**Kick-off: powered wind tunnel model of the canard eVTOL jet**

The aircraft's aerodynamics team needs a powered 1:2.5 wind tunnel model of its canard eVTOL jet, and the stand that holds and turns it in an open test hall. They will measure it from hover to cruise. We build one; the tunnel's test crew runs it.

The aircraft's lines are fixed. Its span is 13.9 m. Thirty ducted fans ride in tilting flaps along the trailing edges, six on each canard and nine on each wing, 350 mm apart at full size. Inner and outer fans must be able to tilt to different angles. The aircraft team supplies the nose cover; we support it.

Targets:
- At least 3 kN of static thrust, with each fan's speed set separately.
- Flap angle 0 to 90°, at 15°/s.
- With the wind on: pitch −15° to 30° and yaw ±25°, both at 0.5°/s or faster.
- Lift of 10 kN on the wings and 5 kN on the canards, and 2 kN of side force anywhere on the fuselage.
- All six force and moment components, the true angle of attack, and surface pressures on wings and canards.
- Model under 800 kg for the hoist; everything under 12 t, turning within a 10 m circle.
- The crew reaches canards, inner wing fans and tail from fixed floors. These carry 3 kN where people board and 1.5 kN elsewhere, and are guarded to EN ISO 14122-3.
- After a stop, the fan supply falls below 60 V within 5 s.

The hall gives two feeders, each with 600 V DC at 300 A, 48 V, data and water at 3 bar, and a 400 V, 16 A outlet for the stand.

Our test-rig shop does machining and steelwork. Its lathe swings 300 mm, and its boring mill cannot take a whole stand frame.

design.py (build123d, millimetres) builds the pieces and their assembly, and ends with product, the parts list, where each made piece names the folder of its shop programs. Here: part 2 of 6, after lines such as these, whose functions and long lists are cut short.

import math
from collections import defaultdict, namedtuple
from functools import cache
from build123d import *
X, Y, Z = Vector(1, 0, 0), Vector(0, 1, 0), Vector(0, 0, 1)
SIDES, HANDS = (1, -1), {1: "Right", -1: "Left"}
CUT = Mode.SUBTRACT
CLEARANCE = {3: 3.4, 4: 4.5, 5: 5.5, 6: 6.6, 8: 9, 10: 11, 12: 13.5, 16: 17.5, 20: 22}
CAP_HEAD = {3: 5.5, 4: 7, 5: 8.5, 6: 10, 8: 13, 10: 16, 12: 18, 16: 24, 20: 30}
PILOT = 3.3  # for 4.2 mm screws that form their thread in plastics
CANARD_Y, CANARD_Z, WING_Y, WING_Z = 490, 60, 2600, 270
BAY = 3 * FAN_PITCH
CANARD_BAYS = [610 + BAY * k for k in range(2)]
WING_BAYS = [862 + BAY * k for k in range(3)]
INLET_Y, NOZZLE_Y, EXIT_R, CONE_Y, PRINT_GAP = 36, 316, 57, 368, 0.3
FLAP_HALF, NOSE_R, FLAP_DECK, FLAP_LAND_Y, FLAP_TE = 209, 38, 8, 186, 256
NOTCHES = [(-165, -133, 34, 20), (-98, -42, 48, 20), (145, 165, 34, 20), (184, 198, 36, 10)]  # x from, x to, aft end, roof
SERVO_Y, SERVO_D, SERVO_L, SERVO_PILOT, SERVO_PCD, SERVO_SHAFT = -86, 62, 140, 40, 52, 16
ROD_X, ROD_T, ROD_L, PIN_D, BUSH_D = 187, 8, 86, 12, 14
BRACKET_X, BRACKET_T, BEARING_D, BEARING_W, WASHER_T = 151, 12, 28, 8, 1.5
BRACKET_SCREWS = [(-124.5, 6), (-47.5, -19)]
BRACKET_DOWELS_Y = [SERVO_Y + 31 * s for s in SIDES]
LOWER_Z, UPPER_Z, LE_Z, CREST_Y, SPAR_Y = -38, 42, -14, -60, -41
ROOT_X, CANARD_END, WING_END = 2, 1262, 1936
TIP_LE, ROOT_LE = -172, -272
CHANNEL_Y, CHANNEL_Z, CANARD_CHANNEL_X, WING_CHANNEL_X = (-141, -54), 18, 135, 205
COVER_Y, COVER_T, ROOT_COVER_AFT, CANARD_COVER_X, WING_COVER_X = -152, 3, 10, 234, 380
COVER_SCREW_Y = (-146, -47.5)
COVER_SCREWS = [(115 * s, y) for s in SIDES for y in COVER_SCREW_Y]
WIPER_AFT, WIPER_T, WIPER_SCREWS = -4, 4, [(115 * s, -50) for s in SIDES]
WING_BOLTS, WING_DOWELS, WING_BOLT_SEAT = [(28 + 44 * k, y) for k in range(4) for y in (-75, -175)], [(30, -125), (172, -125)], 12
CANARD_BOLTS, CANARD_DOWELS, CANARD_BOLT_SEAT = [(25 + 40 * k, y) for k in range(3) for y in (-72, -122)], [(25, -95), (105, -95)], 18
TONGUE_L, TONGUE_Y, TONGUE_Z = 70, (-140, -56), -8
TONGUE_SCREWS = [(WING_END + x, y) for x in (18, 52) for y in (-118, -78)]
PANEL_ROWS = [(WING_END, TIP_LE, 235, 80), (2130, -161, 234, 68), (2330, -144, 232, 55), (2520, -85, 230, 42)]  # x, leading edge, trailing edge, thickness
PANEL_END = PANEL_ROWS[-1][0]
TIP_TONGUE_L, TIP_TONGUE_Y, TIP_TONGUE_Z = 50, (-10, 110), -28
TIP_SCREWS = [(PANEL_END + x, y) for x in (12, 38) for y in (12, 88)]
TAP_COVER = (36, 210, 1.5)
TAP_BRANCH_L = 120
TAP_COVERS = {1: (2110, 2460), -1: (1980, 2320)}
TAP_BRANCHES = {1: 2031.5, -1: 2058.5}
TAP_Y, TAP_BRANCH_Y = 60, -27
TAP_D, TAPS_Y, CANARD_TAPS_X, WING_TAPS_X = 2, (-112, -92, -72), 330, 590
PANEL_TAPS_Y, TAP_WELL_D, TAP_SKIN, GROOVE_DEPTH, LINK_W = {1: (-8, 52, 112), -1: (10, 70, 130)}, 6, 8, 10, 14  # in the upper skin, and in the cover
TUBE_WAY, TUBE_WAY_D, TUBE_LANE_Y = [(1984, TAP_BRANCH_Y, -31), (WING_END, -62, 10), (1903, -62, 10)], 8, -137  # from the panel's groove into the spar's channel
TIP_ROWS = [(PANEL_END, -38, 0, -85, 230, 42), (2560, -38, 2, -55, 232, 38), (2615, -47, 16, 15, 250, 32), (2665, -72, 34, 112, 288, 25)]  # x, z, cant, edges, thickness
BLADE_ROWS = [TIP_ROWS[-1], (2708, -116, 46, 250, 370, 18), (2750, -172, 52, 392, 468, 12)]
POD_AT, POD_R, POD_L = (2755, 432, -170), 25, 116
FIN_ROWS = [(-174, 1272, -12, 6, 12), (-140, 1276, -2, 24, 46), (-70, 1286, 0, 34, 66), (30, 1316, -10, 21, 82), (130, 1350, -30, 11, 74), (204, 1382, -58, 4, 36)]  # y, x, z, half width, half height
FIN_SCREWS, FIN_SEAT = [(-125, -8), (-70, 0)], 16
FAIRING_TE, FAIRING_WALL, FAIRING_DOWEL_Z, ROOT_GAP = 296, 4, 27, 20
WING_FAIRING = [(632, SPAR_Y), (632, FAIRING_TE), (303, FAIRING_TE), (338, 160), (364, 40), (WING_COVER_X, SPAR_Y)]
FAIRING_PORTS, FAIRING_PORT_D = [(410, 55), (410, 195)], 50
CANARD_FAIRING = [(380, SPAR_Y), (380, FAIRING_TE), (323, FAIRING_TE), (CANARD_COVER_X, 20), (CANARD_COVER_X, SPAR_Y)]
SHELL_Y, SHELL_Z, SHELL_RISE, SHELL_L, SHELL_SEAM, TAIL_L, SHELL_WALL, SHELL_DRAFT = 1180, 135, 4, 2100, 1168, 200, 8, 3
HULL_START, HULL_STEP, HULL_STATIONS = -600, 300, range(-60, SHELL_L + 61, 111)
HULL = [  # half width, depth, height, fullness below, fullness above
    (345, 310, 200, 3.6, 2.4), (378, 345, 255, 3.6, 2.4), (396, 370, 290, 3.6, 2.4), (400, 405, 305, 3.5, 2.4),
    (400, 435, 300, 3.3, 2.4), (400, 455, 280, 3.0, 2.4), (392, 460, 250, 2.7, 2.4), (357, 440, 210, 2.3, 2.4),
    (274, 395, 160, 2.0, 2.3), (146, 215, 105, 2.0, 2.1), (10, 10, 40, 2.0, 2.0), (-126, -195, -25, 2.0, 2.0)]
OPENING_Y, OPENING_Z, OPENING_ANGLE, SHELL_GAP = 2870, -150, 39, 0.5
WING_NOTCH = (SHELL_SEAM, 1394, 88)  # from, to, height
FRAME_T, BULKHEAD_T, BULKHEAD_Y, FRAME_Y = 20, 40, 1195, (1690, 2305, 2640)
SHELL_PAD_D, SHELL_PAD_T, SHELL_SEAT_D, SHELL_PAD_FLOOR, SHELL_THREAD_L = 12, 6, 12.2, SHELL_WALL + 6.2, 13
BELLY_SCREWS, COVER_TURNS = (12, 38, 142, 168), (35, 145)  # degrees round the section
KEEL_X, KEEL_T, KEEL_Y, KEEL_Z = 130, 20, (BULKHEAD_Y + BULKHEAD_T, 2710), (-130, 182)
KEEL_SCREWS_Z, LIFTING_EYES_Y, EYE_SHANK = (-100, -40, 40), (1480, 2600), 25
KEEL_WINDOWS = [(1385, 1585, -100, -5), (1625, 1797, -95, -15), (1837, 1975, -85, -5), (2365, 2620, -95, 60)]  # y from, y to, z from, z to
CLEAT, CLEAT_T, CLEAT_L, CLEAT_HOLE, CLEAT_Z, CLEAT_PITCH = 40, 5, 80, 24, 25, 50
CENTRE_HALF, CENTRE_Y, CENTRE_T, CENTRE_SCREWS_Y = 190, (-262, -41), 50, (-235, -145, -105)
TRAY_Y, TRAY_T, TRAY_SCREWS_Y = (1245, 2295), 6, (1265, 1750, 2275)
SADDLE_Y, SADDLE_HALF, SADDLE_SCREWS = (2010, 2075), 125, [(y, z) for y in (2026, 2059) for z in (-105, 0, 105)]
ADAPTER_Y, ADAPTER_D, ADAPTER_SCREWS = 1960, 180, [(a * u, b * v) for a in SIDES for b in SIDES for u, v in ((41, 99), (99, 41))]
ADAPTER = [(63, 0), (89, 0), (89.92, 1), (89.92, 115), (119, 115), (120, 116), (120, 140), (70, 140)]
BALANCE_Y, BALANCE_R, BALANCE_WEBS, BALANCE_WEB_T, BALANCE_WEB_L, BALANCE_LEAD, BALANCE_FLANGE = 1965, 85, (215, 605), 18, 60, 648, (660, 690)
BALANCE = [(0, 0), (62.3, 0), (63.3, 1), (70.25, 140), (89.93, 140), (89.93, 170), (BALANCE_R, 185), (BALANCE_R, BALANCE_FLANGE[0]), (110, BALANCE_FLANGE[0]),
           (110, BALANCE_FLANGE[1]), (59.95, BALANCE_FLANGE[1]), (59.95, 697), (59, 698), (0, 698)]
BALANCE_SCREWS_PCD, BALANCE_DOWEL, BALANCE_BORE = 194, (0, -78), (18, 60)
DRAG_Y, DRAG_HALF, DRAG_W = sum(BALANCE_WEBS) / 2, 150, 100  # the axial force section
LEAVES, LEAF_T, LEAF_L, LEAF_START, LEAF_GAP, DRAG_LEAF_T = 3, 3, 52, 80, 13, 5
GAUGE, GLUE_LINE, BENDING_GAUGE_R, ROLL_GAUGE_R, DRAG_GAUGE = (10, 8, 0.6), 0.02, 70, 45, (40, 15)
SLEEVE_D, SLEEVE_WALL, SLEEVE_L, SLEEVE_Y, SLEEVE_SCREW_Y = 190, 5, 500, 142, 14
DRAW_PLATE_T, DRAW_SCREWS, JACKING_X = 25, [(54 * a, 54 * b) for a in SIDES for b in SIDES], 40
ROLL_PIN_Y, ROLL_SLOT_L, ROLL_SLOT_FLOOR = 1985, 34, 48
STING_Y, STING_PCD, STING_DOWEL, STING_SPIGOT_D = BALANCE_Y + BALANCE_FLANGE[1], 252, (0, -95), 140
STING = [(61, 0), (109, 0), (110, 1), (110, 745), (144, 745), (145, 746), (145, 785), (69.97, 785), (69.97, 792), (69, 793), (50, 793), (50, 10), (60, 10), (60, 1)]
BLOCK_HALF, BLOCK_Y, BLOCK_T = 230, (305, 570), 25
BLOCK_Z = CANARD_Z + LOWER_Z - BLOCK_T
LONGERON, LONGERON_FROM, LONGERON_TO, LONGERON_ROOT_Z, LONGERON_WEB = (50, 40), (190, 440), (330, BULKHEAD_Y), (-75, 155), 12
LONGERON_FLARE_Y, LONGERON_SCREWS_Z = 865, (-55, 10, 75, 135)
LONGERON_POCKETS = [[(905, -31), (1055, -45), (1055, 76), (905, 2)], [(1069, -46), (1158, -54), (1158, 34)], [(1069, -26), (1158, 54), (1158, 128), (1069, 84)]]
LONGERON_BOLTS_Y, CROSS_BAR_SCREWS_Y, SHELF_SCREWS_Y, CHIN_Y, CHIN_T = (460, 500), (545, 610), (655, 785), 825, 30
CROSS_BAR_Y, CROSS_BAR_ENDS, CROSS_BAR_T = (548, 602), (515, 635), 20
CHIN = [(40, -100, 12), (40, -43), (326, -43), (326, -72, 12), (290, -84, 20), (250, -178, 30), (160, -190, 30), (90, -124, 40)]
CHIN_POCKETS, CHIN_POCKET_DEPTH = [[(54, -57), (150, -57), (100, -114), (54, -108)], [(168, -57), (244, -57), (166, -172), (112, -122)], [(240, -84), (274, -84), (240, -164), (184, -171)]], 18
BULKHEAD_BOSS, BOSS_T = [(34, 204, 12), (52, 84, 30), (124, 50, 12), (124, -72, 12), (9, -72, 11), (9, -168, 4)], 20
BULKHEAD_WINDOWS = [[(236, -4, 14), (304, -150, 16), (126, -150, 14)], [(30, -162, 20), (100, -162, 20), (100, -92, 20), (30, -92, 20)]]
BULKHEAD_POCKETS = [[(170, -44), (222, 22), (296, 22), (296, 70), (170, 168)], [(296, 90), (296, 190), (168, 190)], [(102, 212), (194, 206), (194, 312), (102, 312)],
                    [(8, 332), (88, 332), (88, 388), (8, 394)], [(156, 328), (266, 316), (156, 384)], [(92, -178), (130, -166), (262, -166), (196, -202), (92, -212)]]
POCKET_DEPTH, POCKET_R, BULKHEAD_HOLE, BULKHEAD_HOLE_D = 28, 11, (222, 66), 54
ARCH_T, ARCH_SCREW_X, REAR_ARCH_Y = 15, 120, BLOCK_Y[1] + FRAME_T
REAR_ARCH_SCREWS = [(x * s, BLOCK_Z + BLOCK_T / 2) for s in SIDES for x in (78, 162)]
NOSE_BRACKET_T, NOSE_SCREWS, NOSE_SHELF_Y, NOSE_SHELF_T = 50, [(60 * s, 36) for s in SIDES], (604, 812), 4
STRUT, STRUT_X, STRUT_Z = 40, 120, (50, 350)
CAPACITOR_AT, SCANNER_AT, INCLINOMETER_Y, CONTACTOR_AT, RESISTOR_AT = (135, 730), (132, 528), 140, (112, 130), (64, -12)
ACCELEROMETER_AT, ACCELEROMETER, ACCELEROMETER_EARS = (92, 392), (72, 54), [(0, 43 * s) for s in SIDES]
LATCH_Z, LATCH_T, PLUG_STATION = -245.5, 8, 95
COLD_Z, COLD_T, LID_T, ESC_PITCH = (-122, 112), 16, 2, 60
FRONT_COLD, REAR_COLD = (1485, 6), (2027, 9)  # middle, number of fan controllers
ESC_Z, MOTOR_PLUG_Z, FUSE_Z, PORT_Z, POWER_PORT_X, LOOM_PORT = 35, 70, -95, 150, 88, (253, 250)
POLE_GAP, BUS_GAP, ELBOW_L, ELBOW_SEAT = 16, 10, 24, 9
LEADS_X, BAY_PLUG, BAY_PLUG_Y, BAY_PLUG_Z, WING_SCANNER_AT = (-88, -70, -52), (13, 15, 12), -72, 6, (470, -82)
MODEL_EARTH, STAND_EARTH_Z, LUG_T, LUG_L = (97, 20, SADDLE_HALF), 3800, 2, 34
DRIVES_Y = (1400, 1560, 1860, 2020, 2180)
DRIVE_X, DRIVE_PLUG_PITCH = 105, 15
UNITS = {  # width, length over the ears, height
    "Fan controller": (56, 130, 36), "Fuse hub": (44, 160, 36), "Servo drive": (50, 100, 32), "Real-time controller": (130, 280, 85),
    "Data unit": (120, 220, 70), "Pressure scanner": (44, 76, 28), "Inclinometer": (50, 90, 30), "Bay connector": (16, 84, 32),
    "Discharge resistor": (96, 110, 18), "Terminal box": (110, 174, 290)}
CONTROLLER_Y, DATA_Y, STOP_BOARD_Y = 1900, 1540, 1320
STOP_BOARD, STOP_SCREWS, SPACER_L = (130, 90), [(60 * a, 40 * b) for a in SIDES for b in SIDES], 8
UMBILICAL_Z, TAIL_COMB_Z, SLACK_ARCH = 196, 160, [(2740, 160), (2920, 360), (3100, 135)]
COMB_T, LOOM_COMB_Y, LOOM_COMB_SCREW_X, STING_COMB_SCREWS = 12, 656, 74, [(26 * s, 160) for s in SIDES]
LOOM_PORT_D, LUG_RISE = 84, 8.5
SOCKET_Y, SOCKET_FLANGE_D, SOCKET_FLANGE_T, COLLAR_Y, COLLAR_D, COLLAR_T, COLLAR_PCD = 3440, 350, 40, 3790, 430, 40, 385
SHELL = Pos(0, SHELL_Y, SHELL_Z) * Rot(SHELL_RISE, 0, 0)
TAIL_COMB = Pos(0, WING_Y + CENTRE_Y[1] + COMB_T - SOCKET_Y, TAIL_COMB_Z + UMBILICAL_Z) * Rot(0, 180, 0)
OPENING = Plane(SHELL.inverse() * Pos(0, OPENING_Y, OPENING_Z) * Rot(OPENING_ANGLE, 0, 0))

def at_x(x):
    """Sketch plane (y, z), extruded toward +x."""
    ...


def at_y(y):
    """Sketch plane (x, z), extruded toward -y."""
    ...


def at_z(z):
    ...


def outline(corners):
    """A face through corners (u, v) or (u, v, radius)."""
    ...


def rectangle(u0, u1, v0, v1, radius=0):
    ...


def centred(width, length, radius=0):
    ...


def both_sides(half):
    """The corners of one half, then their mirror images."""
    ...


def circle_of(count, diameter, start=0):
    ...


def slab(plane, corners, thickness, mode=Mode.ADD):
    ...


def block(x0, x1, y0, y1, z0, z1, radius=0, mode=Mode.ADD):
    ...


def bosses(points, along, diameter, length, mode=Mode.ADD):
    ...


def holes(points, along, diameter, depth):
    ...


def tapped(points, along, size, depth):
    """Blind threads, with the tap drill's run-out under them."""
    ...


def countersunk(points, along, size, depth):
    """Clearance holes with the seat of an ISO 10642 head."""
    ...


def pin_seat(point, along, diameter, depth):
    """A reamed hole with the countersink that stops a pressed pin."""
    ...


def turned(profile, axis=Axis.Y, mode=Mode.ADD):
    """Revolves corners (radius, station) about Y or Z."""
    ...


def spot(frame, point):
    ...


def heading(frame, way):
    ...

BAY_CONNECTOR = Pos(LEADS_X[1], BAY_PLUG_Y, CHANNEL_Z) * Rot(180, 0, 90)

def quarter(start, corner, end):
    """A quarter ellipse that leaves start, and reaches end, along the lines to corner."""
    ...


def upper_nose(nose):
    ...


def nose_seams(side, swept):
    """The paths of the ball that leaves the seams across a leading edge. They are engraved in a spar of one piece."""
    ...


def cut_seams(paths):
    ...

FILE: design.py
def spar_section(x, nose):
    chin = nose + 0.17 * (CREST_Y - nose)
    back = Wire.make_polygon([(CREST_Y, UPPER_Z), (SPAR_Y, UPPER_Z), (SPAR_Y, LOWER_Z), (chin, LOWER_Z)], close=False)
    return at_x(x) * Face(Wire([quarter((chin, LOWER_Z), (nose, LOWER_Z), (nose, LE_Z)), upper_nose(nose), *back.edges()]))


def aerofoil(nose, tail, thickness):
    """A flat-bottomed section that stands on v = 0."""
    chord = tail - nose
    chin, crest, edge = nose + 0.047 * chord, nose + 0.275 * chord, 0.3 * thickness
    return Face(Wire([quarter((chin, 0), (nose, 0), (nose, edge)), quarter((nose, edge), (nose, thickness), (crest, thickness)),
                      Edge.make_bezier((crest, thickness), (crest + 0.25 * chord, thickness), (tail - 0.22 * chord, 0.45 * thickness), (tail, 2)),
                      Edge.make_line((tail, 2), (tail, 0)), Edge.make_line((tail, 0), (chin, 0))]))


def root_cover_screws(start, end):
    """Screws of a root cover: into the spar, and into the root fairing."""
    return [(x, y) for x in (start + 25, end - 25) for y in COVER_SCREW_Y], [(x, -15) for x in (start + 45, end - 45)]


def fairing_dowels(side, start, end):
    return [(side * x, SPAR_Y, FAIRING_DOWEL_Z) for x in (start + 35, end - 45)]


def wing_scanner(side):
    """It hangs in the wing's channel, beside the taps."""
    return Pos(side * WING_SCANNER_AT[0], WING_SCANNER_AT[1], CHANNEL_Z) * Rot(180, 0, 90)


def spar_features(side, bays, channel_x, cover_x, taps_x):
    """Cable channel, servo pockets, notches, rebates and pressure taps. Every bay is alike on both sides."""
    inner, outer = bays[0] - BAY / 2, bays[-1] + BAY / 2
    block(side * channel_x, side * (outer - 4), *CHANNEL_Y, LOWER_Z, CHANNEL_Z, 10.5, CUT)
    block(side * (cover_x - 12), side * (outer + 12), COVER_Y - 0.2, 0, LOWER_Z, LOWER_Z + COVER_T, 10.5, CUT)
    block(side * (inner - 12), side * (outer + 12), CREST_Y + 0.5, 0, UPPER_Z - WIPER_T, UPPER_Z + 1, 10.5, CUT)
    middles = [side * x for x in bays]
    for x in middles:
        block(x - 2, x + 180, SERVO_Y - 26, SERVO_Y + 26, 0, 32, 10.5, CUT)
        for x0, x1 in (NOTCHES[0][:2], NOTCHES[1][:2], (145, 168), (179, 202)):
            block(x + x0, x + x1, CHANNEL_Y[1] - 12, 0, LOWER_Z, CHANNEL_Z, mode=CUT)
    tapped([(x + s * (BRACKET_X + BRACKET_T / 2), y, CHANNEL_Z) for x in middles for s in SIDES for y, _ in BRACKET_SCREWS], Z, 5, 9.3)
    holes([(x + BRACKET_X + BRACKET_T / 2, y, CHANNEL_Z) for x in middles for y in BRACKET_DOWELS_Y], Z, 5, 7)
    tapped([p + X * x for x in middles for p in ears("Bay connector", BAY_CONNECTOR)], Z, 4, 8)
    holes(fairing_dowels(side, cover_x, inner), -Y, 12, 20)
    holes([(side * taps_x, y, CHANNEL_Z) for y in TAPS_Y], Z, TAP_D, UPPER_Z - CHANNEL_Z)
    screws = [(x + u, y) for x in middles for u, y in COVER_SCREWS] + [(side * x, y) for x, y in root_cover_screws(cover_x, inner)[0]]
    tapped([(x, y, LOWER_Z + COVER_T) for x, y in screws], Z, 3, 8)
    tapped([(x + u, y, UPPER_Z - WIPER_T) for x in middles for u, y in WIPER_SCREWS], -Z, 3, 8)


def root_joint(side, bolts, dowels, size, seat):
    holes([(side * x, y, LOWER_Z) for x, y in bolts], Z, CLEARANCE[size], seat - LOWER_Z)
    holes([(side * x, y, seat) for x, y in bolts], Z, CAP_HEAD[size] + 2, 40)
    holes([(side * x, y, LOWER_Z) for x, y in dowels], Z, size, 22)


def tongue(side, root, length, edges, top, gap=0):
    """The half lap at the end of a wing piece; with a gap, its pocket in the next piece."""
    y0, y1, end = edges[0] - gap, edges[1] + gap, root + length + gap
    corners = [(root - 5, y0 - 13), (root, y0 - 13), (root, y0, 11), (end, y0, 11), (end, y1, 11), (root, y1, 11), (root, y1 + 13), (root - 5, y1 + 13)]
    under = LOWER_Z - (5 if gap else 0)
    slab(at_z(under), [(side * x, *rest) for x, *rest in corners], top - under, CUT if gap else Mode.ADD)


def tube_passage(side, end):
    """Start, way and depth of the hole for the pressure tubes, from the joint's face into the outer panel (0) or the spar (-1)."""
    mouth, to = (Vector(side * x, y, z) for x, y, z in (TUBE_WAY[1], TUBE_WAY[end]))
    way = (to - mouth).normalized()
    return mouth - way * 5, way, (to - mouth).length + 5


def wing(side):
    with BuildPart() as spar:
        loft([spar_section(side * ROOT_X, ROOT_LE), spar_section(side * WING_END, TIP_LE)], ruled=True)
        cut_seams(nose_seams(side, True))
        tongue(side, WING_END, TONGUE_L, TONGUE_Y, TONGUE_Z)
        spar_features(side, WING_BAYS, WING_CHANNEL_X, WING_COVER_X, WING_TAPS_X)
        tapped(ears("Pressure scanner", wing_scanner(side)), Z, 4, 8)
        mouth, way, depth = tube_passage(side, -1)
        holes([mouth], way, TUBE_WAY_D, depth)
        root_joint(side, WING_BOLTS, WING_DOWELS, 16, WING_BOLT_SEAT)
        countersunk([(side * x, y, LOWER_Z) for x, y in TONGUE_SCREWS], Z, 8, TONGUE_Z - LOWER_Z)
    return spar.part


def canard(side):
    with BuildPart() as spar:
        loft([spar_section(side * ROOT_X, TIP_LE), spar_section(side * CANARD_END, TIP_LE)], ruled=True)
        cut_seams(nose_seams(side, False))
        spar_features(side, CANARD_BAYS, CANARD_CHANNEL_X, CANARD_COVER_X, CANARD_TAPS_X)
        root_joint(side, CANARD_BOLTS, CANARD_DOWELS, 10, CANARD_BOLT_SEAT)
        tapped([(side * CANARD_END, y, z) for y, z in FIN_SCREWS], -side * X, 6, 16)
    return spar.part


def make_right_wing():
    return wing(1)


def make_left_wing():
    return wing(-1)


def make_right_canard():
    return canard(1)


def make_left_canard():
    return canard(-1)


def make_channel_cover():
    with BuildPart() as cover:
        block(-BAY / 2 + 0.25, BAY / 2 - 0.25, COVER_Y, SPAR_Y, LOWER_Z, LOWER_Z + COVER_T, 1)
        countersunk([(x, y, LOWER_Z) for x, y in COVER_SCREWS], Z, 3, COVER_T)
    return cover.part


def root_cover(length):
    """Closes the channel at the root, and splices the fairing to the spar."""
    into_spar, into_fairing = root_cover_screws(-length / 2, length / 2)
    with BuildPart() as cover:
        block(-length / 2 + 0.25, length / 2 - 0.25, COVER_Y, SPAR_Y, LOWER_Z, LOWER_Z + COVER_T, 1)
        block(-length / 2 + 30, length / 2 - 30, SPAR_Y - 10, ROOT_COVER_AFT, LOWER_Z, LOWER_Z + COVER_T, 5)
        countersunk([(x, y, LOWER_Z) for x, y in into_spar], Z, 3, COVER_T)
        holes([(x, y, LOWER_Z) for x, y in into_fairing], Z, CLEARANCE[4], COVER_T)
    return cover.part


def make_wing_root_cover():
    return root_cover(WING_BAYS[0] - BAY / 2 - WING_COVER_X)


def make_canard_root_cover():
    return root_cover(CANARD_BAYS[0] - BAY / 2 - CANARD_COVER_X)


def make_wiper_strip():
    with BuildPart() as strip:
        block(1 - FLAP_HALF, FLAP_HALF - 1, CREST_Y + 1, WIPER_AFT, UPPER_Z - WIPER_T, UPPER_Z, 1)
        countersunk([(x, y, UPPER_Z) for x, y in WIPER_SCREWS], -Z, 3, WIPER_T)
    return strip.part


def tap_covers(side):
    """Where the covers of the pressure tube grooves lie under an outer panel: two along the chord, one along the span."""
    return [Pos(side * x, TAP_Y, LOWER_Z) for x in TAP_COVERS[side]], Pos(side * TAP_BRANCHES[side], TAP_BRANCH_Y, LOWER_Z) * Rot(0, 0, 90)


def tap_cover(length, taps=()):
    width, _, thickness = TAP_COVER
    return flat_plate(centred(width, length, 10.5), thickness, *((TAP_D, [(0, y - TAP_Y)]) for y in taps))


def make_long_tap_cover():
    return tap_cover(TAP_COVER[1], PANEL_TAPS_Y[-1])


def make_short_tap_cover():
    return tap_cover(TAP_BRANCH_L)


def link_span(side):
    """Between which stations a plain strip covers the groove to the outer row."""
    inner, outer = TAP_COVERS[side]
    return max(inner + TAP_COVER[0] / 2, TAP_BRANCHES[side] + TAP_BRANCH_L / 2) + 0.5, outer - TAP_COVER[0] / 2 - 0.5


def link_cover(side):
    start, end = link_span(side)
    return flat_plate(centred(end - start, LINK_W, 1), TAP_COVER[2])


def make_right_link_cover():
    return link_cover(1)


def make_left_link_cover():
    return link_cover(-1)


@cache
def panel_blank(side):
    with BuildPart() as blank:
        loft([Pos(0, 0, LOWER_Z) * (at_x(side * x) * aerofoil(*section)) for x, *section in PANEL_ROWS])
    return blank.part


def panel_taps(side):
    """Where the taps lie in an outer panel's upper skin."""
    return [panel_blank(side).find_intersection_points(Axis((side * x, y, 100), -Z))[0][0] for x in TAP_COVERS[side] for y in PANEL_TAPS_Y[1]]


def outer_panel(side):
    """Two rows of pressure taps. Their tubes lie in covered grooves, and pass into the spar through a slanting hole."""
    width, length, thickness = TAP_COVER
    (long_covers, short_cover), taps = tap_covers(side), panel_taps(side)
    with BuildPart() as panel:
        add(panel_blank(side))
        tongue(side, PANEL_END, TIP_TONGUE_L, TIP_TONGUE_Y, TIP_TONGUE_Z)
        tongue(side, WING_END, TONGUE_L, TONGUE_Y, TONGUE_Z, 0.15)
        for at, size in (*((at, length) for at in long_covers), (short_cover, TAP_BRANCH_L)):
            slab(Plane(at).offset(-1), centred(width + 0.6, size + 0.6, 10.5), thickness + 1, CUT)
            slab(Plane(at), centred(22, size - 16, 10.5), GROOVE_DEPTH, CUT)
        for half, depth in ((LINK_W / 2 + 0.3, thickness), (TUBE_WAY_D / 2 + 0.5, GROOVE_DEPTH)):
            block(side * (TUBE_WAY[0][0] - 8), side * TAP_COVERS[side][1], TAP_BRANCH_Y - half, TAP_BRANCH_Y + half, LOWER_Z - 1, LOWER_Z + depth, 3.2, CUT)
        for tap in taps:
            holes([tap - Z * TAP_SKIN], -Z, TAP_WELL_D, UPPER_Z - LOWER_Z)
            holes([tap - Z * TAP_SKIN], Z, TAP_D, TAP_SKIN + 1)
            with Locations(tap - Z * TAP_SKIN):
                Cone(TAP_WELL_D / 2, 0, 0.3 * TAP_WELL_D, align=(Align.CENTER, Align.CENTER, Align.MIN), mode=CUT)
        mouth, way, depth = tube_passage(side, 0)
        holes([mouth], way, TUBE_WAY_D, depth)
        tapped([(side * x, y, TONGUE_Z) for x, y in TONGUE_SCREWS], Z, 8, 18)
        holes([(side * x, y, LOWER_Z) for x, y in TIP_SCREWS], Z, CLEARANCE[4], TIP_TONGUE_Z - LOWER_Z)
        holes([(side * x, y, LOWER_Z) for x, y in TIP_SCREWS], Z, 10, 4)
    return panel.part


def make_right_outer_panel():
    return outer_panel(1)


def make_left_outer_panel():
    return outer_panel(-1)


def tip_frame(side, row):
    return Pos(side * row[0], 0, row[1]) * Rot(0, side * row[2], 0)


def tip_sections(side, rows):
    return [tip_frame(side, row) * (Plane.YZ * aerofoil(*row[3:])) for row in rows]


def blade_pegs(side):
    """The two pegs that locate a tip blade, and the way they point."""
    frame = tip_frame(side, BLADE_ROWS[0])
    return [spot(frame, (0, y, 12)) for y in (150, 195)], heading(frame, -side * X)


def wing_tip(side):
    with BuildPart() as tip:
        loft(tip_sections(side, TIP_ROWS))
        tongue(side, PANEL_END, TIP_TONGUE_L, TIP_TONGUE_Y, TIP_TONGUE_Z, 0.3)
        holes([(side * x, y, TIP_TONGUE_Z) for x, y in TIP_SCREWS], Z, PILOT, 16)
        pegs, way = blade_pegs(side)
        for peg, diameter in zip(pegs, (10.3, 11)):  # the front peg locates, the rear one has room for the glue
            holes([peg], way, diameter, 16)
    return tip.part


def tip_blade(side):
    """The down-turned end of the wing, with its pod."""
    x, y, z = POD_AT
    with BuildPart() as blade:
        loft(tip_sections(side, BLADE_ROWS))
        bosses(*blade_pegs(side), 10, 15)
        with BuildSketch(Plane((side * x, y, z), side * X, side * Z)):
            with BuildLine():
                Polyline((3, -POD_L / 2), (0, -POD_L / 2), (0, POD_L / 2), (2, POD_L / 2))
                Spline((3, -POD_L / 2), (POD_R, -POD_L / 8), (2, POD_L / 2), tangents=((1, 0.2), (0, 1), (-0.6, 1)))
            make_face()
        revolve(axis=Axis((side * x, y, z), Y))
    return blade.part


def make_right_wing_tip():
    return wing_tip(1)


def make_left_wing_tip():
    return wing_tip(-1)


def make_right_tip_blade():
    return tip_blade(1)


def make_left_tip_blade():
    return tip_blade(-1)


def canard_fin(side):
    with BuildPart() as fin:
        for y, x, z, half_width, half_height in FIN_ROWS:
            with BuildSketch(at_y(y)), Locations((side * x, z)):
                Ellipse(half_width, half_height)
        loft()
        split(bisect_by=Plane((side * CANARD_END, 0, 0), z_dir=side * X))
        holes([(side * CANARD_END, y, z) for y, z in FIN_SCREWS], side * X, 9 + PRINT_GAP, FIN_SEAT)
        holes([(side * (CANARD_END + FIN_SEAT), y, z) for y, z in FIN_SCREWS], side * X, 15, 60)
    return fin.part


def make_right_canard_fin():
    return canard_fin(1)


def make_left_canard_fin():
    return canard_fin(-1)


def root_fairing(side, plan, ports=()):
    """The fixed trailing part of the section between fuselage and flaps, hollow toward the fuselage."""
    outer = plan[0][0]
    with BuildPart() as fairing:
        for wall, front, tail, mode in ((0, SPAR_Y, FAIRING_TE + 1, Mode.ADD), (FAIRING_WALL, ROOT_COVER_AFT + 6, FAIRING_TE - 45, CUT)):
            with BuildSketch(at_x(side * (outer - wall))):
                with BuildLine():
                    top, bottom = UPPER_Z - 2 * wall, LOWER_Z + wall
                    Bezier((front, top), (60, top), (170, 0.55 * top), (tail, 1.5))
                    Line((tail, 1.5), (tail, -1.5))
                    Bezier((tail, -1.5), (190, 0.5 * bottom), (100, bottom), (ROOT_COVER_AFT + 10, bottom))
                    Polyline((ROOT_COVER_AFT + 10, bottom), (front, bottom), (front, top))
                make_face()
            extrude(amount=outer - 200, dir=-side * X, mode=mode)
        slab(at_z(LOWER_Z - 5), [(side * x, y) for x, y in plan], 100, Mode.INTERSECT)
        block(0, side * (outer + 1), SPAR_Y - 1, ROOT_COVER_AFT + 0.3, LOWER_Z - 1, LOWER_Z + COVER_T, mode=CUT)
        holes([(side * x, y, LOWER_Z + COVER_T) for x, y in root_cover_screws(plan[-1][0], outer + ROOT_GAP)[1]], Z, PILOT, 16)
        inboard, (x, y, z) = fairing_dowels(side, plan[-1][0], outer + ROOT_GAP)
        holes([inboard], Y, 12 + PRINT_GAP, 41)
        slab(at_y(y + 41), Pos(x, z) * outline(centred(14, 12 + PRINT_GAP, 6)), 41, CUT)  # the outboard dowel has a slot
        for x, y in ports:
            holes([(side * x, y, LOWER_Z)], Z, FAIRING_PORT_D, -LOWER_Z)
    return fairing.part


def make_right_wing_fairing():
    return root_fairing(1, WING_FAIRING, FAIRING_PORTS)


def make_left_wing_fairing():
    return root_fairing(-1, WING_FAIRING, FAIRING_PORTS)


def make_right_canard_fairing():
    return root_fairing(1, CANARD_FAIRING)


def make_left_canard_fairing():
    return root_fairing(-1, CANARD_FAIRING)


# ---------------------------------------------------------------- fuselage shell


def hull_point(station, turn, up):
    """A point of the skin, turn degrees round the upper (1) or lower (-1) half."""
    row, t = divmod((station - HULL_START) / HULL_STEP, 1)
    weights = ((1 - t) ** 3, 3 * t**3 - 6 * t**2 + 4, -3 * t**3 + 3 * t**2 + 3 * t + 1, t**3)
    width, depth, height, below, above = (sum(w * v for w, v in zip(weights, column)) / 6 for column in zip(*HULL[int(row) - 1:int(row) + 3]))
    height, fullness = (height, above) if up > 0 else (depth, below)
    across, rise = math.cos(math.radians(turn)), math.sin(math.radians(turn))
    radius = (abs(across) ** fullness + abs(rise) ** fullness) ** (-1 / fullness)
    z = height * radius * rise
    return Vector((width - z * math.tan(math.radians(SHELL_DRAFT))) * radius * across, station, up * z)


def hull_normal(station, turn, up):
    along = hull_point(station + 1, turn, up) - hull_point(station - 1, turn, up)
    around = hull_point(station, turn + 0.1, up) - hull_point(station, turn - 0.1, up)
    return along.cross(around).normalized() * up


def under_skin(station, turn, up, depth):
    """The point of the same station that lies depth under the skin."""
    normal = hull_normal(station, turn, up)
    across = Vector(normal.X, 0, normal.Z)
    return hull_point(station, turn, up) - across * (depth / across.length**2)


def hull_curve(station, up, depth, past):
    turns = [-past + (180 + 2 * past) * k / 24 for k in range(25)]
    return Edge.make_spline([under_skin(station, turn, up, depth) for turn in turns], parameters=turns)


@cache
def hull_half(up, depth):
    """One half of the fuselage as a solid, depth under the skin. It runs past the parting and both ends."""
    curves = [hull_curve(station, up, depth, 9 if depth else 6) for station in HULL_STATIONS]
    return Solid.make_loft([Wire([curve, Edge.make_line(curve @ 1, curve @ 0)]) for curve in curves])


@cache
def shell_screws(up):
    """Seats and normals of the screws that hold a shell on the frames."""
    screws = []
    for y in (BULKHEAD_Y, *FRAME_Y):
        for turn in COVER_TURNS if up > 0 else BELLY_SCREWS:
            station = frame_station(y + FRAME_T / 2, turn, up, SHELL_WALL + 6)
            if station > 15:
                screws.append((hull_point(station, turn, up), hull_normal(station, turn, up)))
    return screws


def frame_station(y, turn, up, depth):
    """Where an upright frame at y meets the shell."""
    station = y - SHELL_Y
    for _ in range(3):
        station += y - spot(SHELL, hull_point(station, turn, up) - hull_normal(station, turn, up) * depth).Y
    return station


def shell_length(up, front, rear):
    """A length of the belly (-1) or the cover (1). Each is milled from epoxy tooling block; two are bonded with epoxy and lacquered as one."""
    add(hull_half(up, 0))
    block(-500, 500, front, rear, *sorted((SHELL_GAP / 2 * up, 600 * up)), mode=Mode.INTERSECT)
    add(hull_half(up, SHELL_WALL), mode=CUT)
    for seat, normal in shell_screws(up):
        if front < seat.Y < rear:
            countersunk([seat], -normal, 5, SHELL_WALL + 2)


def make_front_belly_shell():
    with BuildPart() as belly:
        shell_length(-1, 0, SHELL_SEAM)
        seat, normal = hull_point(PLUG_STATION, 90, -1), hull_normal(PLUG_STATION, 90, -1)
        holes([seat + normal], -normal, 20, SHELL_WALL + 3)
    return belly.part


def make_rear_belly_shell():
    with BuildPart() as belly:
        shell_length(-1, SHELL_SEAM, SHELL_L)
        split(bisect_by=OPENING)
    return belly.part


def make_front_upper_cover():
    with BuildPart() as cover:
        shell_length(1, 0, SHELL_SEAM)
    return cover.part


def make_rear_upper_cover():
    with BuildPart() as cover:
        shell_length(1, SHELL_SEAM, SHELL_L)
        slab(at_x(-500), rectangle(WING_NOTCH[0] - 10, WING_NOTCH[1], -40, WING_NOTCH[2]), 1000, CUT)
    return cover.part


def tail_section(station, depth, shrink=1.0):
    ring = [under_skin(station, turn, 1, depth) for turn in range(0, 180, 15)] + [under_skin(station, 180 - turn, -1, depth) for turn in range(0, 180, 10)]
    return Face(Wire([Edge.make_spline([Vector(p.X * shrink, station, p.Z * shrink) for p in ring], periodic=True)]))


def make_tail_cap():
    end = SHELL_L + TAIL_L
    with BuildPart() as cap:
        loft([*(tail_section(s + 0.2, 0) for s in range(SHELL_L, end + 1, 40)), tail_section(end + 24, 0, 0.8), tail_section(end + 38, 0, 0.3)])
        loft([tail_section(s, SHELL_WALL + 0.8) for s in (SHELL_L - 25, SHELL_L + 5)])
        loft([tail_section(s, SHELL_WALL + 4) for s in range(SHELL_L - 30, end + 1, 46)], mode=CUT)
        split(bisect_by=OPENING)
    return cap.part


# ---------------------------------------------------------------- frames and backbone

KEEL_OUT, KEEL_MID = KEEL_X + KEEL_T, KEEL_X + KEEL_T / 2
TRAY_TOP = KEEL_Z[1] + TRAY_T
CLEAT_SCREWS_Z = [CLEAT_Z + s * CLEAT_PITCH / 2 for s in SIDES]
LONGERON_SCREWS = [(s * LONGERON_TO[0], z) for s in SIDES for z in LONGERON_SCREWS_Z]
CONTACTOR_SCREWS = [(s * CONTACTOR_AT[0], CONTACTOR_AT[1] + v) for s in SIDES for v in (-58, 58)]
LATCH_SCREWS = [(45 * s, LATCH_Z + 50) for s in SIDES]

RESISTORS = [Pos(s * RESISTOR_AT[0], -BOSS_T, RESISTOR_AT[1]) * Rot(90, 0, 0) for s in SIDES]


def frame_screws(y):
    """Seats and normals of the shell screws that go into the frame at y, in that frame's own coordinates."""
    own = Pos(0, -y, 0) * SHELL
    screws = [(spot(own, seat), heading(own, normal)) for up in SIDES for seat, normal in shell_screws(up)]
    return [(seat, normal) for seat, normal in screws if abs(seat.Y) < 50]


def frame_plate(y, thickness=FRAME_T):
    """A plate that fills the shell at y, with a spacer's seat and a thread for each of the shell's screws."""
    rim, depth = [], SHELL_WALL + 0.8
    for up, turns in ((1, range(3, 180, 6)), (-1, range(177, 0, -6))):
        for turn in turns:
            stations = [frame_station(face, turn, up, depth) for face in (y, y + thickness)]
            points = [spot(SHELL, hull_point(s, turn, up) - hull_normal(s, turn, up) * depth) for s in stations]
            out = heading(SHELL, hull_normal(stations[0], turn, up))
            rim.append(min((Vector(p.X, p.Z) for p in points), key=Vector(out.X, out.Z).dot))
    slab(at_y(thickness), Face(Wire([Edge.make_spline(rim, periodic=True)])), thickness)
    for seat, normal in frame_screws(y):
        holes([seat], -normal, SHELL_SEAT_D, SHELL_PAD_FLOOR)
        with Locations(Plane(seat - normal * SHELL_PAD_FLOOR, z_dir=-normal)):
            Cone(SHELL_SEAT_D / 2, 0, 3.65, align=(Align.CENTER, Align.CENTER, Align.MIN), mode=CUT)  # the drill's point
        tapped([seat], -normal, 5, SHELL_PAD_FLOOR + SHELL_THREAD_L)


def ring_frame(y, window):
    with BuildPart() as frame:
        frame_plate(y)
        slab(at_y(FRAME_T), both_sides(window), FRAME_T, CUT)
        holes([(s * (KEEL_OUT + CLEAT_HOLE), 0, z) for s in SIDES for z in CLEAT_SCREWS_Z], Y, 6, FRAME_T)
    return frame.part


CLEAT_EAR = [(KEEL_OUT + 0.4, -25), (KEEL_OUT + 0.4, 75)]


def make_middle_frame():
    return ring_frame(FRAME_Y[0], [(278, -200, 150), (336, -25, 15), *CLEAT_EAR, (348, 75, 15), (350, 245, 150), (240, 412, 150)])


def make_wing_frame():
    return ring_frame(FRAME_Y[1], [(226, -188, 150), (312, -25, 15), *CLEAT_EAR, (333, 75, 15), (346, 275, 120), (228, 410, 150)])


def make_rear_frame():
    return ring_frame(FRAME_Y[2], [(KEEL_OUT + 0.4, KEEL_Z[0] - 0.5), CLEAT_EAR[1], (286, 75, 15), (315, 270, 120), (205, 393, 150)])


def make_bulkhead():
    """The frame at the shell's front rim, which carries the open nose. It is pocketed between ribs; its raised middle takes the resistors' heat."""
    back = at_y(BULKHEAD_T)
    with BuildPart() as frame:
        frame_plate(BULKHEAD_Y, BULKHEAD_T)
        slab(at_y(0), both_sides(BULKHEAD_BOSS), BOSS_T)
        slab(back, rectangle(-85, 85, 215, 315, 30), BULKHEAD_T, CUT)
        for s in SIDES:
            for window in BULKHEAD_WINDOWS:
                slab(back, [(s * x, z, r) for x, z, r in window], BULKHEAD_T, CUT)
            for pocket in BULKHEAD_POCKETS:
                slab(at_y(POCKET_DEPTH), [(s * x, z, POCKET_R) for x, z in pocket], POCKET_DEPTH, CUT)
            for (x, z), diameter in ((LOOM_PORT, LOOM_PORT_D), (BULKHEAD_HOLE, BULKHEAD_HOLE_D)):
                holes([(x * s, 0, z)], Y, diameter, BULKHEAD_T)
            slab(back, Pos(POWER_PORT_X * s, CONTACTOR_AT[1]) * outline(centred(32, 2 * POLE_GAP + 32, 15)), BULKHEAD_T, CUT)
            holes([(KEEL_MID * s, 0, z) for z in KEEL_SCREWS_Z], Y, CLEARANCE[10], BULKHEAD_T)
            holes([(STRUT_X * s, 0, STRUT_Z[1])], Y, CLEARANCE[8], BULKHEAD_T)
        holes([(x, 0, z) for x, z in LONGERON_SCREWS], Y, CLEARANCE[8], BULKHEAD_T)
        tapped([(x, 0, z) for x, z in CONTACTOR_SCREWS + LATCH_SCREWS], Y, 6, 17)
        tapped([p for at in RESISTORS for p in ears("Discharge resistor", at)], Y, 4, 10)
    return frame.part


def cold_layout(count):
    """Half length, then along the plate: controllers, fuse hubs, coolant ports, and the plate's own screws."""
    half = count * ESC_PITCH / 2
    controllers = [ESC_PITCH * (k + 0.5) - half for k in range(count)]
    ports = [s * (half - ESC_PITCH) for s in SIDES]
    return half, controllers, controllers[1::3], ports, [(s * (half - u), v) for s in SIDES for u, v in ((ESC_PITCH, -50), (2 * ESC_PITCH, 82))]


def backbone_plate(side):
    """Drawn from its inner face."""
    with BuildPart() as plate:
        slab(at_x(min(0, side * KEEL_T)), [(KEEL_Y[0], KEEL_Z[0]), (KEEL_Y[1], KEEL_Z[0], 60), (KEEL_Y[1], KEEL_Z[1], 30), (KEEL_Y[0], KEEL_Z[1])], KEEL_T)
        for window in KEEL_WINDOWS:
            slab(at_x(min(0, side * KEEL_T)), rectangle(*window, 30), KEEL_T, CUT)
        out, middle = side * X, side * KEEL_T / 2
        for y, count in (FRONT_COLD, REAR_COLD):
            *_, ports, screws = cold_layout(count)
            holes([(0, y + u, PORT_Z) for u in ports], out, 22, KEEL_T)
            holes([(0, y + u, v) for u, v in screws], out, 6, KEEL_T)
        holes([(0, y + FRAME_T + CLEAT_HOLE, z) for y in FRAME_Y for z in CLEAT_SCREWS_Z], out, 6, KEEL_T)
        countersunk([(side * KEEL_T, y, z) for y, z in SADDLE_SCREWS], -out, 12, KEEL_T)
        tapped([(middle, KEEL_Y[0], z) for z in KEEL_SCREWS_Z], Y, 10, 23)
        tapped([(middle, WING_Y + y, KEEL_Z[1]) for y in CENTRE_SCREWS_Y], -Z, 10, 23)
        tapped([(middle, y, KEEL_Z[1]) for y in LIFTING_EYES_Y], -Z, 10, EYE_SHANK + 3)
        tapped([(middle, y, KEEL_Z[1]) for y in TRAY_SCREWS_Y], -Z, 6, 16)
    return plate.part


def make_right_backbone_plate():
    return backbone_plate(1)


def make_left_backbone_plate():
    return backbone_plate(-1)


def make_cleat():
    with BuildPart() as cleat:
        add(sawn(BARS["Cleat"]))
        along = [(CLEAT_L + s * CLEAT_PITCH) / 2 for s in SIDES]
        holes([(CLEAT_HOLE, 0, z) for z in along], Y, CLEARANCE[6], CLEAT_T)
        holes([(0, CLEAT_HOLE, z) for z in along], X, CLEARANCE[6], CLEAT_T)
    return cleat.part


def make_wing_centre_block():
    """Drawn about the wing's hinge line, from its underside."""
    with BuildPart() as centre:
        block(-CENTRE_HALF, CENTRE_HALF, *CENTRE_Y, 0, CENTRE_T, 12)
        holes([(s * x, y, 0) for s in SIDES for x, y in WING_BOLTS], Z, 16, CENTRE_T)
        holes([(s * x, y, CENTRE_T) for s in SIDES for x, y in WING_DOWELS], -Z, 16, 22)
        countersunk([(s * KEEL_MID, y, CENTRE_T) for s in SIDES for y in CENTRE_SCREWS_Y], -Z, 10, CENTRE_T)
        tapped([spot(TAIL_COMB, (x, SOCKET_Y - COMB_T, z)) - (0, WING_Y, KEEL_Z[1]) for x, z in STING_COMB_SCREWS], -Y, 8, 20)
    return centre.part


def ears(name, at):
    """The screw holes of a bought box that is placed at a location."""
    return [spot(at, (0, s * (UNITS[name][1] / 2 - 6), 0)) for s in SIDES]


TRAY_UNITS = {"Servo drive": [Pos(s * DRIVE_X, y, TRAY_TOP) * Rot(0, 0, 90 - 90 * s) for s in SIDES for y in DRIVES_Y],
              "Real-time controller": [Pos(0, CONTROLLER_Y, TRAY_TOP)], "Data unit": [Pos(0, DATA_Y, TRAY_TOP)]}


def make_equipment_tray():
    with BuildPart() as tray:
        block(-KEEL_OUT, KEEL_OUT, *TRAY_Y, KEEL_Z[1], TRAY_TOP, 6)
        block(-75, 75, 2060, TRAY_Y[1] + 30, KEEL_Z[1], TRAY_TOP, 20, CUT)
        block(-20, 20, 1376, 1426, KEEL_Z[1], TRAY_TOP, 10, CUT)
        holes([(s * KEEL_MID, y, TRAY_TOP) for s in SIDES for y in TRAY_SCREWS_Y], -Z, CLEARANCE[6], TRAY_T)
        holes([(s * KEEL_MID, LIFTING_EYES_Y[0], TRAY_TOP) for s in SIDES], -Z, CLEARANCE[10], TRAY_T)
        holes([p for name, spots in TRAY_UNITS.items() for at in spots for p in ears(name, at)], -Z, 4, TRAY_T)
        holes([(x, STOP_BOARD_Y + y, TRAY_TOP) for x, y in STOP_SCREWS], -Z, 3, TRAY_T)
    return tray.part


def cold_units(count):
    _, controllers, hubs, _, _ = cold_layout(count)
    return {"Fan controller": [Pos(u, ESC_Z, LID_T + COLD_T) for u in controllers], "Fuse hub": [Pos(u, FUSE_Z, LID_T + COLD_T) * Rot(0, 0, 90) for u in hubs]}


def cold_plate(count):
    """The channel runs from one port in the top edge, under the controllers, to the other."""
    half, _, _, ports, screws = cold_layout(count)
    outer, inner, front = ports[0] + 11, ports[0] - 11, LID_T + COLD_T
    with BuildPart() as plate:
        block(-half, half, *COLD_Z, LID_T, front)
        slab(at_z(LID_T), both_sides([(outer, 5, 20), (outer, 99, 8.5), (inner, 99, 8.5), (inner, 62, 12)]), 11, CUT)
        tapped([(u, COLD_Z[1], LID_T + COLD_T / 2) for u in ports], -Y, 10, 12)
        countersunk([(u, v, front) for u, v in screws], -Z, 6, COLD_T)
        tapped([p for name, spots in cold_units(count).items() for at in spots for p in ears(name, at)], -Z, 4, 10)
    return plate.part


def cold_lid(count):
    half, *_, screws = cold_layout(count)
    with BuildPart() as lid:
        block(-half, half, *COLD_Z, 0, LID_T)
        holes([(u, v, 0) for u, v in screws], Z, CLEARANCE[6], LID_T)
    return lid.part


def make_front_cold_plate():
    return cold_plate(FRONT_COLD[1])


def make_rear_cold_plate():
    return cold_plate(REAR_COLD[1])


def make_front_cold_lid():
    return cold_lid(FRONT_COLD[1])


def make_rear_cold_lid():
    return cold_lid(REAR_COLD[1])


# ---------------------------------------------------------------- balance and sting

SADDLE_INCLINOMETER = Pos(0, 30, -SADDLE_HALF) * Rot(180, 0, 90)  # reads the angle of attack


def make_balance_saddle():
    thickness = SADDLE_Y[1] - SADDLE_Y[0]
    with BuildPart() as saddle:
        block(-KEEL_X, KEEL_X, 0, thickness, -SADDLE_HALF, SADDLE_HALF)
        holes([(0, 0, 0)], Y, ADAPTER_D, thickness)
        tapped([(x, thickness, z) for x, z in ADAPTER_SCREWS], -Y, 12, 28)
        tapped([(x, 0, z + PORT_Z - UMBILICAL_Z) for x, z in STING_COMB_SCREWS], Y, 8, 20)
        tapped([MODEL_EARTH, left(Vector(MODEL_EARTH))], -Z, 8, 12)
        tapped(ears("Inclinometer", SADDLE_INCLINOMETER), Z, 4, 10)
        for s in SIDES:
            tapped([(s * KEEL_X, y - SADDLE_Y[0], z) for y, z in SADDLE_SCREWS], -s * X, 12, 23)
    return saddle.part


def make_balance_adapter():
    """Its socket is a 1:10 taper, with two pins that run in the balance's slots."""
    with BuildPart() as adapter:
        turned(ADAPTER)
        holes([(x, ADAPTER[-1][1], z) for x, z in ADAPTER_SCREWS], -Y, CLEARANCE[12], 25)
        tapped([(x, 0, z) for x, z in DRAW_SCREWS], Y, 10, 20)
        for s in SIDES:
            pin_seat((0, ROLL_PIN_Y - ADAPTER_Y, s * ADAPTER[2][0]), -s * Z, PIN_D, 40)
    return adapter.part


def make_draw_plate():
    """The middle screw draws the taper tight; two screws in the M12 threads push it out again."""
    with BuildPart() as plate:
        bosses([(0, 0, 0)], -Y, ADAPTER_D + 6, DRAW_PLATE_T)
        holes([(0, 0, 0)], -Y, CLEARANCE[20], DRAW_PLATE_T)
        holes([(x, 0, z) for x, z in DRAW_SCREWS], -Y, CLEARANCE[10], DRAW_PLATE_T)
        holes([(s * JACKING_X, 0, 0) for s in SIDES], -Y, 12, DRAW_PLATE_T)
    return plate.part


def drag_windows():
    """Corners (aft, up) of the cuts through the front half of the axial force section; the rear half has the same, turned about the middle."""
    r, middle = LEAF_GAP / 2 - 0.2, -DRAG_LEAF_T / 2
    windows = [[(-LEAF_START, -LEAF_L, r), (LEAF_GAP - LEAF_START, -LEAF_L, r), (middle - 2 * LEAF_GAP, -LEAF_L / 2, r), (middle, -LEAF_L / 2, r),
                (middle, LEAF_L / 2, r), (middle - LEAF_GAP, LEAF_L / 2, r), (middle - 3 * LEAF_GAP, 0, r), (-LEAF_START, 0, r)]]
    for k in range(1, LEAVES + 1):
        front = -LEAF_START - k * (LEAF_T + LEAF_GAP)
        windows.append(rectangle(front, front + LEAF_GAP, -LEAF_L if k < LEAVES else -BALANCE_R - LEAF_GAP, 0, r))
    return windows


def make_balance_core():
    """Six-component balance. Two cross-shaped webs read lift, side force and the three moments. Between them a slanting cut parts the core
    into two beams, joined only by six thin leaves and, in the middle, the gauged leaf that reads thrust and drag.
    It is 17-4PH, aged to H900."""
    length, web = BALANCE[-1][1], BALANCE_WEB_T / 2
    with BuildPart() as core:
        turned(BALANCE)
        for s in SIDES:
            for y in BALANCE_WEBS:
                for a in SIDES:
                    block(a * web, a * 110, y - BALANCE_WEB_L / 2, y + BALANCE_WEB_L / 2, *sorted((s * web, s * 100)), 11, CUT)
            block(s * DRAG_W / 2, s * 100, DRAG_Y - DRAG_HALF, DRAG_Y + DRAG_HALF, -100, 100, mode=CUT)
            for window in drag_windows():
                slab(at_x(-DRAG_W / 2), [(DRAG_Y + s * u, s * v, r) for u, v, r in window], DRAG_W, CUT)
            block(-PIN_D / 2, PIN_D / 2, -PIN_D, ROLL_SLOT_L, *sorted((s * ROLL_SLOT_FLOOR, s * 100)), 5.5, CUT)
            tapped([(0, SLEEVE_Y + SLEEVE_SCREW_Y, s * BALANCE[4][0])], -s * Z, 5, 18)
        tapped([(0, 0, 0)], Y, 20, 40)
        holes([(0, length, 0)], -Y, *BALANCE_BORE)
        holes([(0, BALANCE_LEAD, -100)], Z, 10, 200)
        holes([(x, BALANCE_FLANGE[1], z) for x, z in circle_of(12, BALANCE_SCREWS_PCD, 15)], -Y, CLEARANCE[12], BALANCE_FLANGE[1] - BALANCE_FLANGE[0])
        holes([(BALANCE_DOWEL[0], BALANCE_FLANGE[1], BALANCE_DOWEL[1])], -Y, 16, 22)
    return core.part


def gauge_places():
    """Place, normal and crosswise way of each gauge. Opposite ones make a bridge: pitch, yaw and roll on each web, and two on the middle leaf."""
    web, (across, up) = BALANCE_WEB_T / 2, DRAG_GAUGE
    pitch = [(Vector(s * web, y, s * BENDING_GAUGE_R), s * X, Z) for y in BALANCE_WEBS for s in SIDES]
    yaw_and_roll = [(Vector(-s * r, y, s * web), s * Z, X) for y in BALANCE_WEBS for r in (BENDING_GAUGE_R, ROLL_GAUGE_R) for s in SIDES]
    drag = [(Vector(s * across, DRAG_Y + face * DRAG_LEAF_T / 2, s * up), face * Y, X) for s in SIDES for face in SIDES]
    return pitch + yaw_and_roll + drag


def make_balance_sleeve():
    """Sits on the front collar and shields the gauges from knocks and draughts. It touches nothing else and carries no load."""
    with BuildPart() as sleeve:
        add(sawn(BARS["Balance sleeve"]))
        for s in SIDES:
            countersunk([(s * SLEEVE_D / 2, 0, SLEEVE_SCREW_Y)], -s * X, 5, SLEEVE_WALL + 1)
    return sleeve.part


def make_sting():
    """Each end has a register and a dowel. Its flange is no wider than the lathe's swing."""
    face = SOCKET_Y - STING_Y
    with BuildPart() as sting:
        turned(STING)
        tapped([(x, 0, z) for x, z in circle_of(12, BALANCE_SCREWS_PCD, 15)], Y, 12, 26)
        holes([(BALANCE_DOWEL[0], 0, BALANCE_DOWEL[1])], Y, 16, 20)
        holes([(x, face, z) for x, z in circle_of(12, STING_PCD, 15)], -Y, CLEARANCE[16], 40)
        holes([(STING_DOWEL[0], face, STING_DOWEL[1])], -Y, 16, 22)
    return sting.part


# ---------------------------------------------------------------- open nose structure


def on_longerons(*stations):
    (x0, y0), (x1, y1) = LONGERON_FROM, LONGERON_TO
    return [(s * (x0 + (x1 - x0) * (y - y0) / (y1 - y0)), y) for s in SIDES for y in stations]


SCANNERS = [Pos(s * SCANNER_AT[0], SCANNER_AT[1], BLOCK_Z) * Rot(0, 180, 0) for s in SIDES]
INCLINOMETER = Pos(0, INCLINOMETER_Y, NOSE_BRACKET_T)
ACCELEROMETER_SCREWS = [(s * ACCELEROMETER_AT[0] + u, ACCELEROMETER_AT[1] + v, BLOCK_Z) for s in SIDES for u, v in ACCELEROMETER_EARS]
CAPACITOR_SCREWS = [(s * CAPACITOR_AT[0], CAPACITOR_AT[1] + v) for s in SIDES for v in (-30, 30)]


def make_canard_centre_block():
    top = BLOCK_Z + BLOCK_T
    with BuildPart() as centre:
        slab(at_z(BLOCK_Z), both_sides([(170, BLOCK_Y[0]), (BLOCK_HALF, BLOCK_Y[0] + 20, 20), (BLOCK_HALF, BLOCK_Y[1], 10)]), BLOCK_T)
        for s in SIDES:
            block(140 * s, 208 * s, 342, 388, BLOCK_Z, top, 12, CUT)
            holes([(s * x, CANARD_Y + y, BLOCK_Z) for x, y in CANARD_BOLTS], Z, 10, BLOCK_T)
            holes([(s * x, CANARD_Y + y, top) for x, y in CANARD_DOWELS], -Z, 10, 20)
            tapped([(s * ARCH_SCREW_X, BLOCK_Y[0], top - BLOCK_T / 2)], Y, 8, 18)
        tapped([(x, BLOCK_Y[1], z) for x, z in REAR_ARCH_SCREWS], -Y, 10, 23)
        holes([(x, y, BLOCK_Z) for x, y in on_longerons(*LONGERON_BOLTS_Y)], Z, 10, BLOCK_T)
        tapped([p for at in SCANNERS for p in ears("Pressure scanner", at)] + ACCELEROMETER_SCREWS, Z, 4, 10)
    return centre.part


def make_front_arch():
    with BuildPart() as arch:
        with BuildSketch(at_y(BLOCK_Y[0])):
            with Locations((0, -45)):
                Circle(168)
                Rectangle(400, 200, align=(Align.CENTER, Align.MAX), mode=CUT)
            with Locations((0, -24)), GridLocations(62, 1, 4, 1):
                SlotOverall(34, 20, mode=CUT)
        extrude(amount=ARCH_T)
        holes([(x, BLOCK_Y[0], z) for x, z in NOSE_SCREWS] + [(s * ARCH_SCREW_X, BLOCK_Y[0], BLOCK_Z + BLOCK_T / 2) for s in SIDES], -Y, CLEARANCE[8], ARCH_T)
    return arch.part


def make_rear_arch():
    """Takes the struts so low that their line meets the longerons under the canards' lift."""
    with BuildPart() as arch:
        slab(at_y(REAR_ARCH_Y), both_sides([(200, BLOCK_Z), (170, 205, 60)]), FRAME_T)
        slab(at_y(REAR_ARCH_Y), rectangle(-145, 145, 85, 180, 35), FRAME_T, CUT)
        holes([(s * STRUT_X, REAR_ARCH_Y, STRUT_Z[0]) for s in SIDES], -Y, CLEARANCE[8], FRAME_T)
        holes([(x, REAR_ARCH_Y, z) for x, z in REAR_ARCH_SCREWS], -Y, CLEARANCE[10], FRAME_T)
    return arch.part


def make_nose_bracket():
    back = BLOCK_Y[0] - ARCH_T
    with BuildPart() as bracket:
        slab(at_z(0), both_sides([(30, 52, 14), (44, 72, 10), (125, 72, 12), (125, 205, 12), (98, 205, 10), (98, back)]), NOSE_BRACKET_T)
        for s in SIDES:
            block(8 * s, 111 * s, 86, 191, 0, 22, 12, CUT)
        tapped([(x, back, z) for x, z in NOSE_SCREWS], -Y, 8, 18)
        tapped(ears("Inclinometer", INCLINOMETER), -Z, 4, 10)
    return bracket.part


def longeron(side):
    """Slim under the canards, it flares into a pocketed web at the bulkhead."""
    stock = BARS[f"{HANDS[side]} longeron"]
    own, (width, depth), (low, high) = stock.place.inverse(), LONGERON, LONGERON_ROOT_Z

    def stations(*ys):
        return [spot(own, (x, y, BLOCK_Z)) for x, y in on_longerons(*ys) if side * x > 0]

    def in_flank(corners):
        """Corners (y, z, radius) of the model, in the bar's own side view."""
        return [(spot(own, (0, 0, z)).Y, stations(y)[0].Z, *radius) for y, z, *radius in corners]
    tip, root, past = LONGERON_FROM[1], BULKHEAD_Y - 20, BULKHEAD_Y + 20
    flank = [(tip, BLOCK_Z - depth), (LONGERON_FLARE_Y, BLOCK_Z - depth, 120), (root, low), (past, low), (past, high), (root, high, 20), (LONGERON_FLARE_Y, BLOCK_Z, 60), (tip, BLOCK_Z)]
    with BuildPart() as beam:
        add(sawn(stock))
        slab(at_x(-width / 2), in_flank(flank), width, Mode.INTERSECT)
        for x in (-width / 2, LONGERON_WEB / 2):
            for pocket in LONGERON_POCKETS:
                slab(at_x(x), in_flank([(*corner, POCKET_R) for corner in pocket]), (width - LONGERON_WEB) / 2, CUT)
        for ys, diameter in ((LONGERON_BOLTS_Y, CLEARANCE[10]), ((*CROSS_BAR_SCREWS_Y, *SHELF_SCREWS_Y), 8), ((CHIN_Y,), CLEARANCE[8])):
            holes(stations(*ys), heading(own, -Z), diameter, depth)
        tapped([spot(own, (x, BULKHEAD_Y + 2, z)) for x, z in LONGERON_SCREWS if side * x > 0], heading(own, -Y), 8, 24)
    return beam.part


def make_right_longeron():
    return longeron(1)


def make_left_longeron():
    return longeron(-1)


def strut_ends():
    """Mouth and way of the thread in each end of a nose strut."""
    own = BARS["Nose strut"].place.inverse()
    return [(spot(own, (STRUT_X, y, z)), heading(own, way)) for y, z, way in zip((REAR_ARCH_Y, BULKHEAD_Y), STRUT_Z, (Y, -Y))]


def make_nose_strut():
    with BuildPart() as strut:
        add(sawn(BARS["Nose strut"]))
        for mouth, way in strut_ends():
            tapped([mouth - way * 2], way, 8, 24)
    return strut.part


def make_cross_bar():
    """Its ends flare into the longerons."""
    (front, rear), half, top = CROSS_BAR_Y, LONGERON[0] / 2, BLOCK_Z - LONGERON[1]
    (x0, y0), (x1, y1) = on_longerons(*CROSS_BAR_ENDS)[:2]
    with BuildPart() as cross:
        slab(at_z(top - CROSS_BAR_T), both_sides([(x0 - 65, front, 60), (x0 - half, y0, 12), (x0 + half, y0, 6), (x1 + half, y1, 6), (x1 - half, y1, 12), (x1 - 55, rear, 40)]), CROSS_BAR_T)
        holes([(x, y, top) for x, y in on_longerons(*CROSS_BAR_SCREWS_Y)], -Z, CLEARANCE[8], CROSS_BAR_T)
    return cross.part


def make_chin_frame():
    """Two ribbed gussets and the bridge between them, under the looms. The nose cover rests on its lugs."""
    front = CHIN_Y - CHIN_T / 2
    with BuildPart() as chin:
        slab(at_y(front + CHIN_T), both_sides(CHIN), CHIN_T)
        for s in SIDES:
            for pocket in CHIN_POCKETS:
                slab(at_y(front + CHIN_POCKET_DEPTH), [(s * x, z, 6.5) for x, z in pocket], CHIN_POCKET_DEPTH, CUT)
        tapped([(x, y, BLOCK_Z - LONGERON[1]) for x, y in on_longerons(CHIN_Y)], -Z, 8, 18)
    return chin.part


def make_nose_shelf():
    with BuildPart() as shelf:
        slab(at_z(BLOCK_Z), both_sides([(x + 20, y, 8) for x, y in on_longerons(*NOSE_SHELF_Y) if x > 0]), NOSE_SHELF_T)
        holes([(x, y, BLOCK_Z) for x, y in on_longerons(*SHELF_SCREWS_Y)], Z, CLEARANCE[8], NOSE_SHELF_T)
        holes([(x, y, BLOCK_Z) for x, y in CAPACITOR_SCREWS], Z, CLEARANCE[6], NOSE_SHELF_T)
        holes([(s * LOOM_COMB_SCREW_X, LOOM_COMB_Y, BLOCK_Z) for s in SIDES], Z, CLEARANCE[4], NOSE_SHELF_T)
    return shelf.part
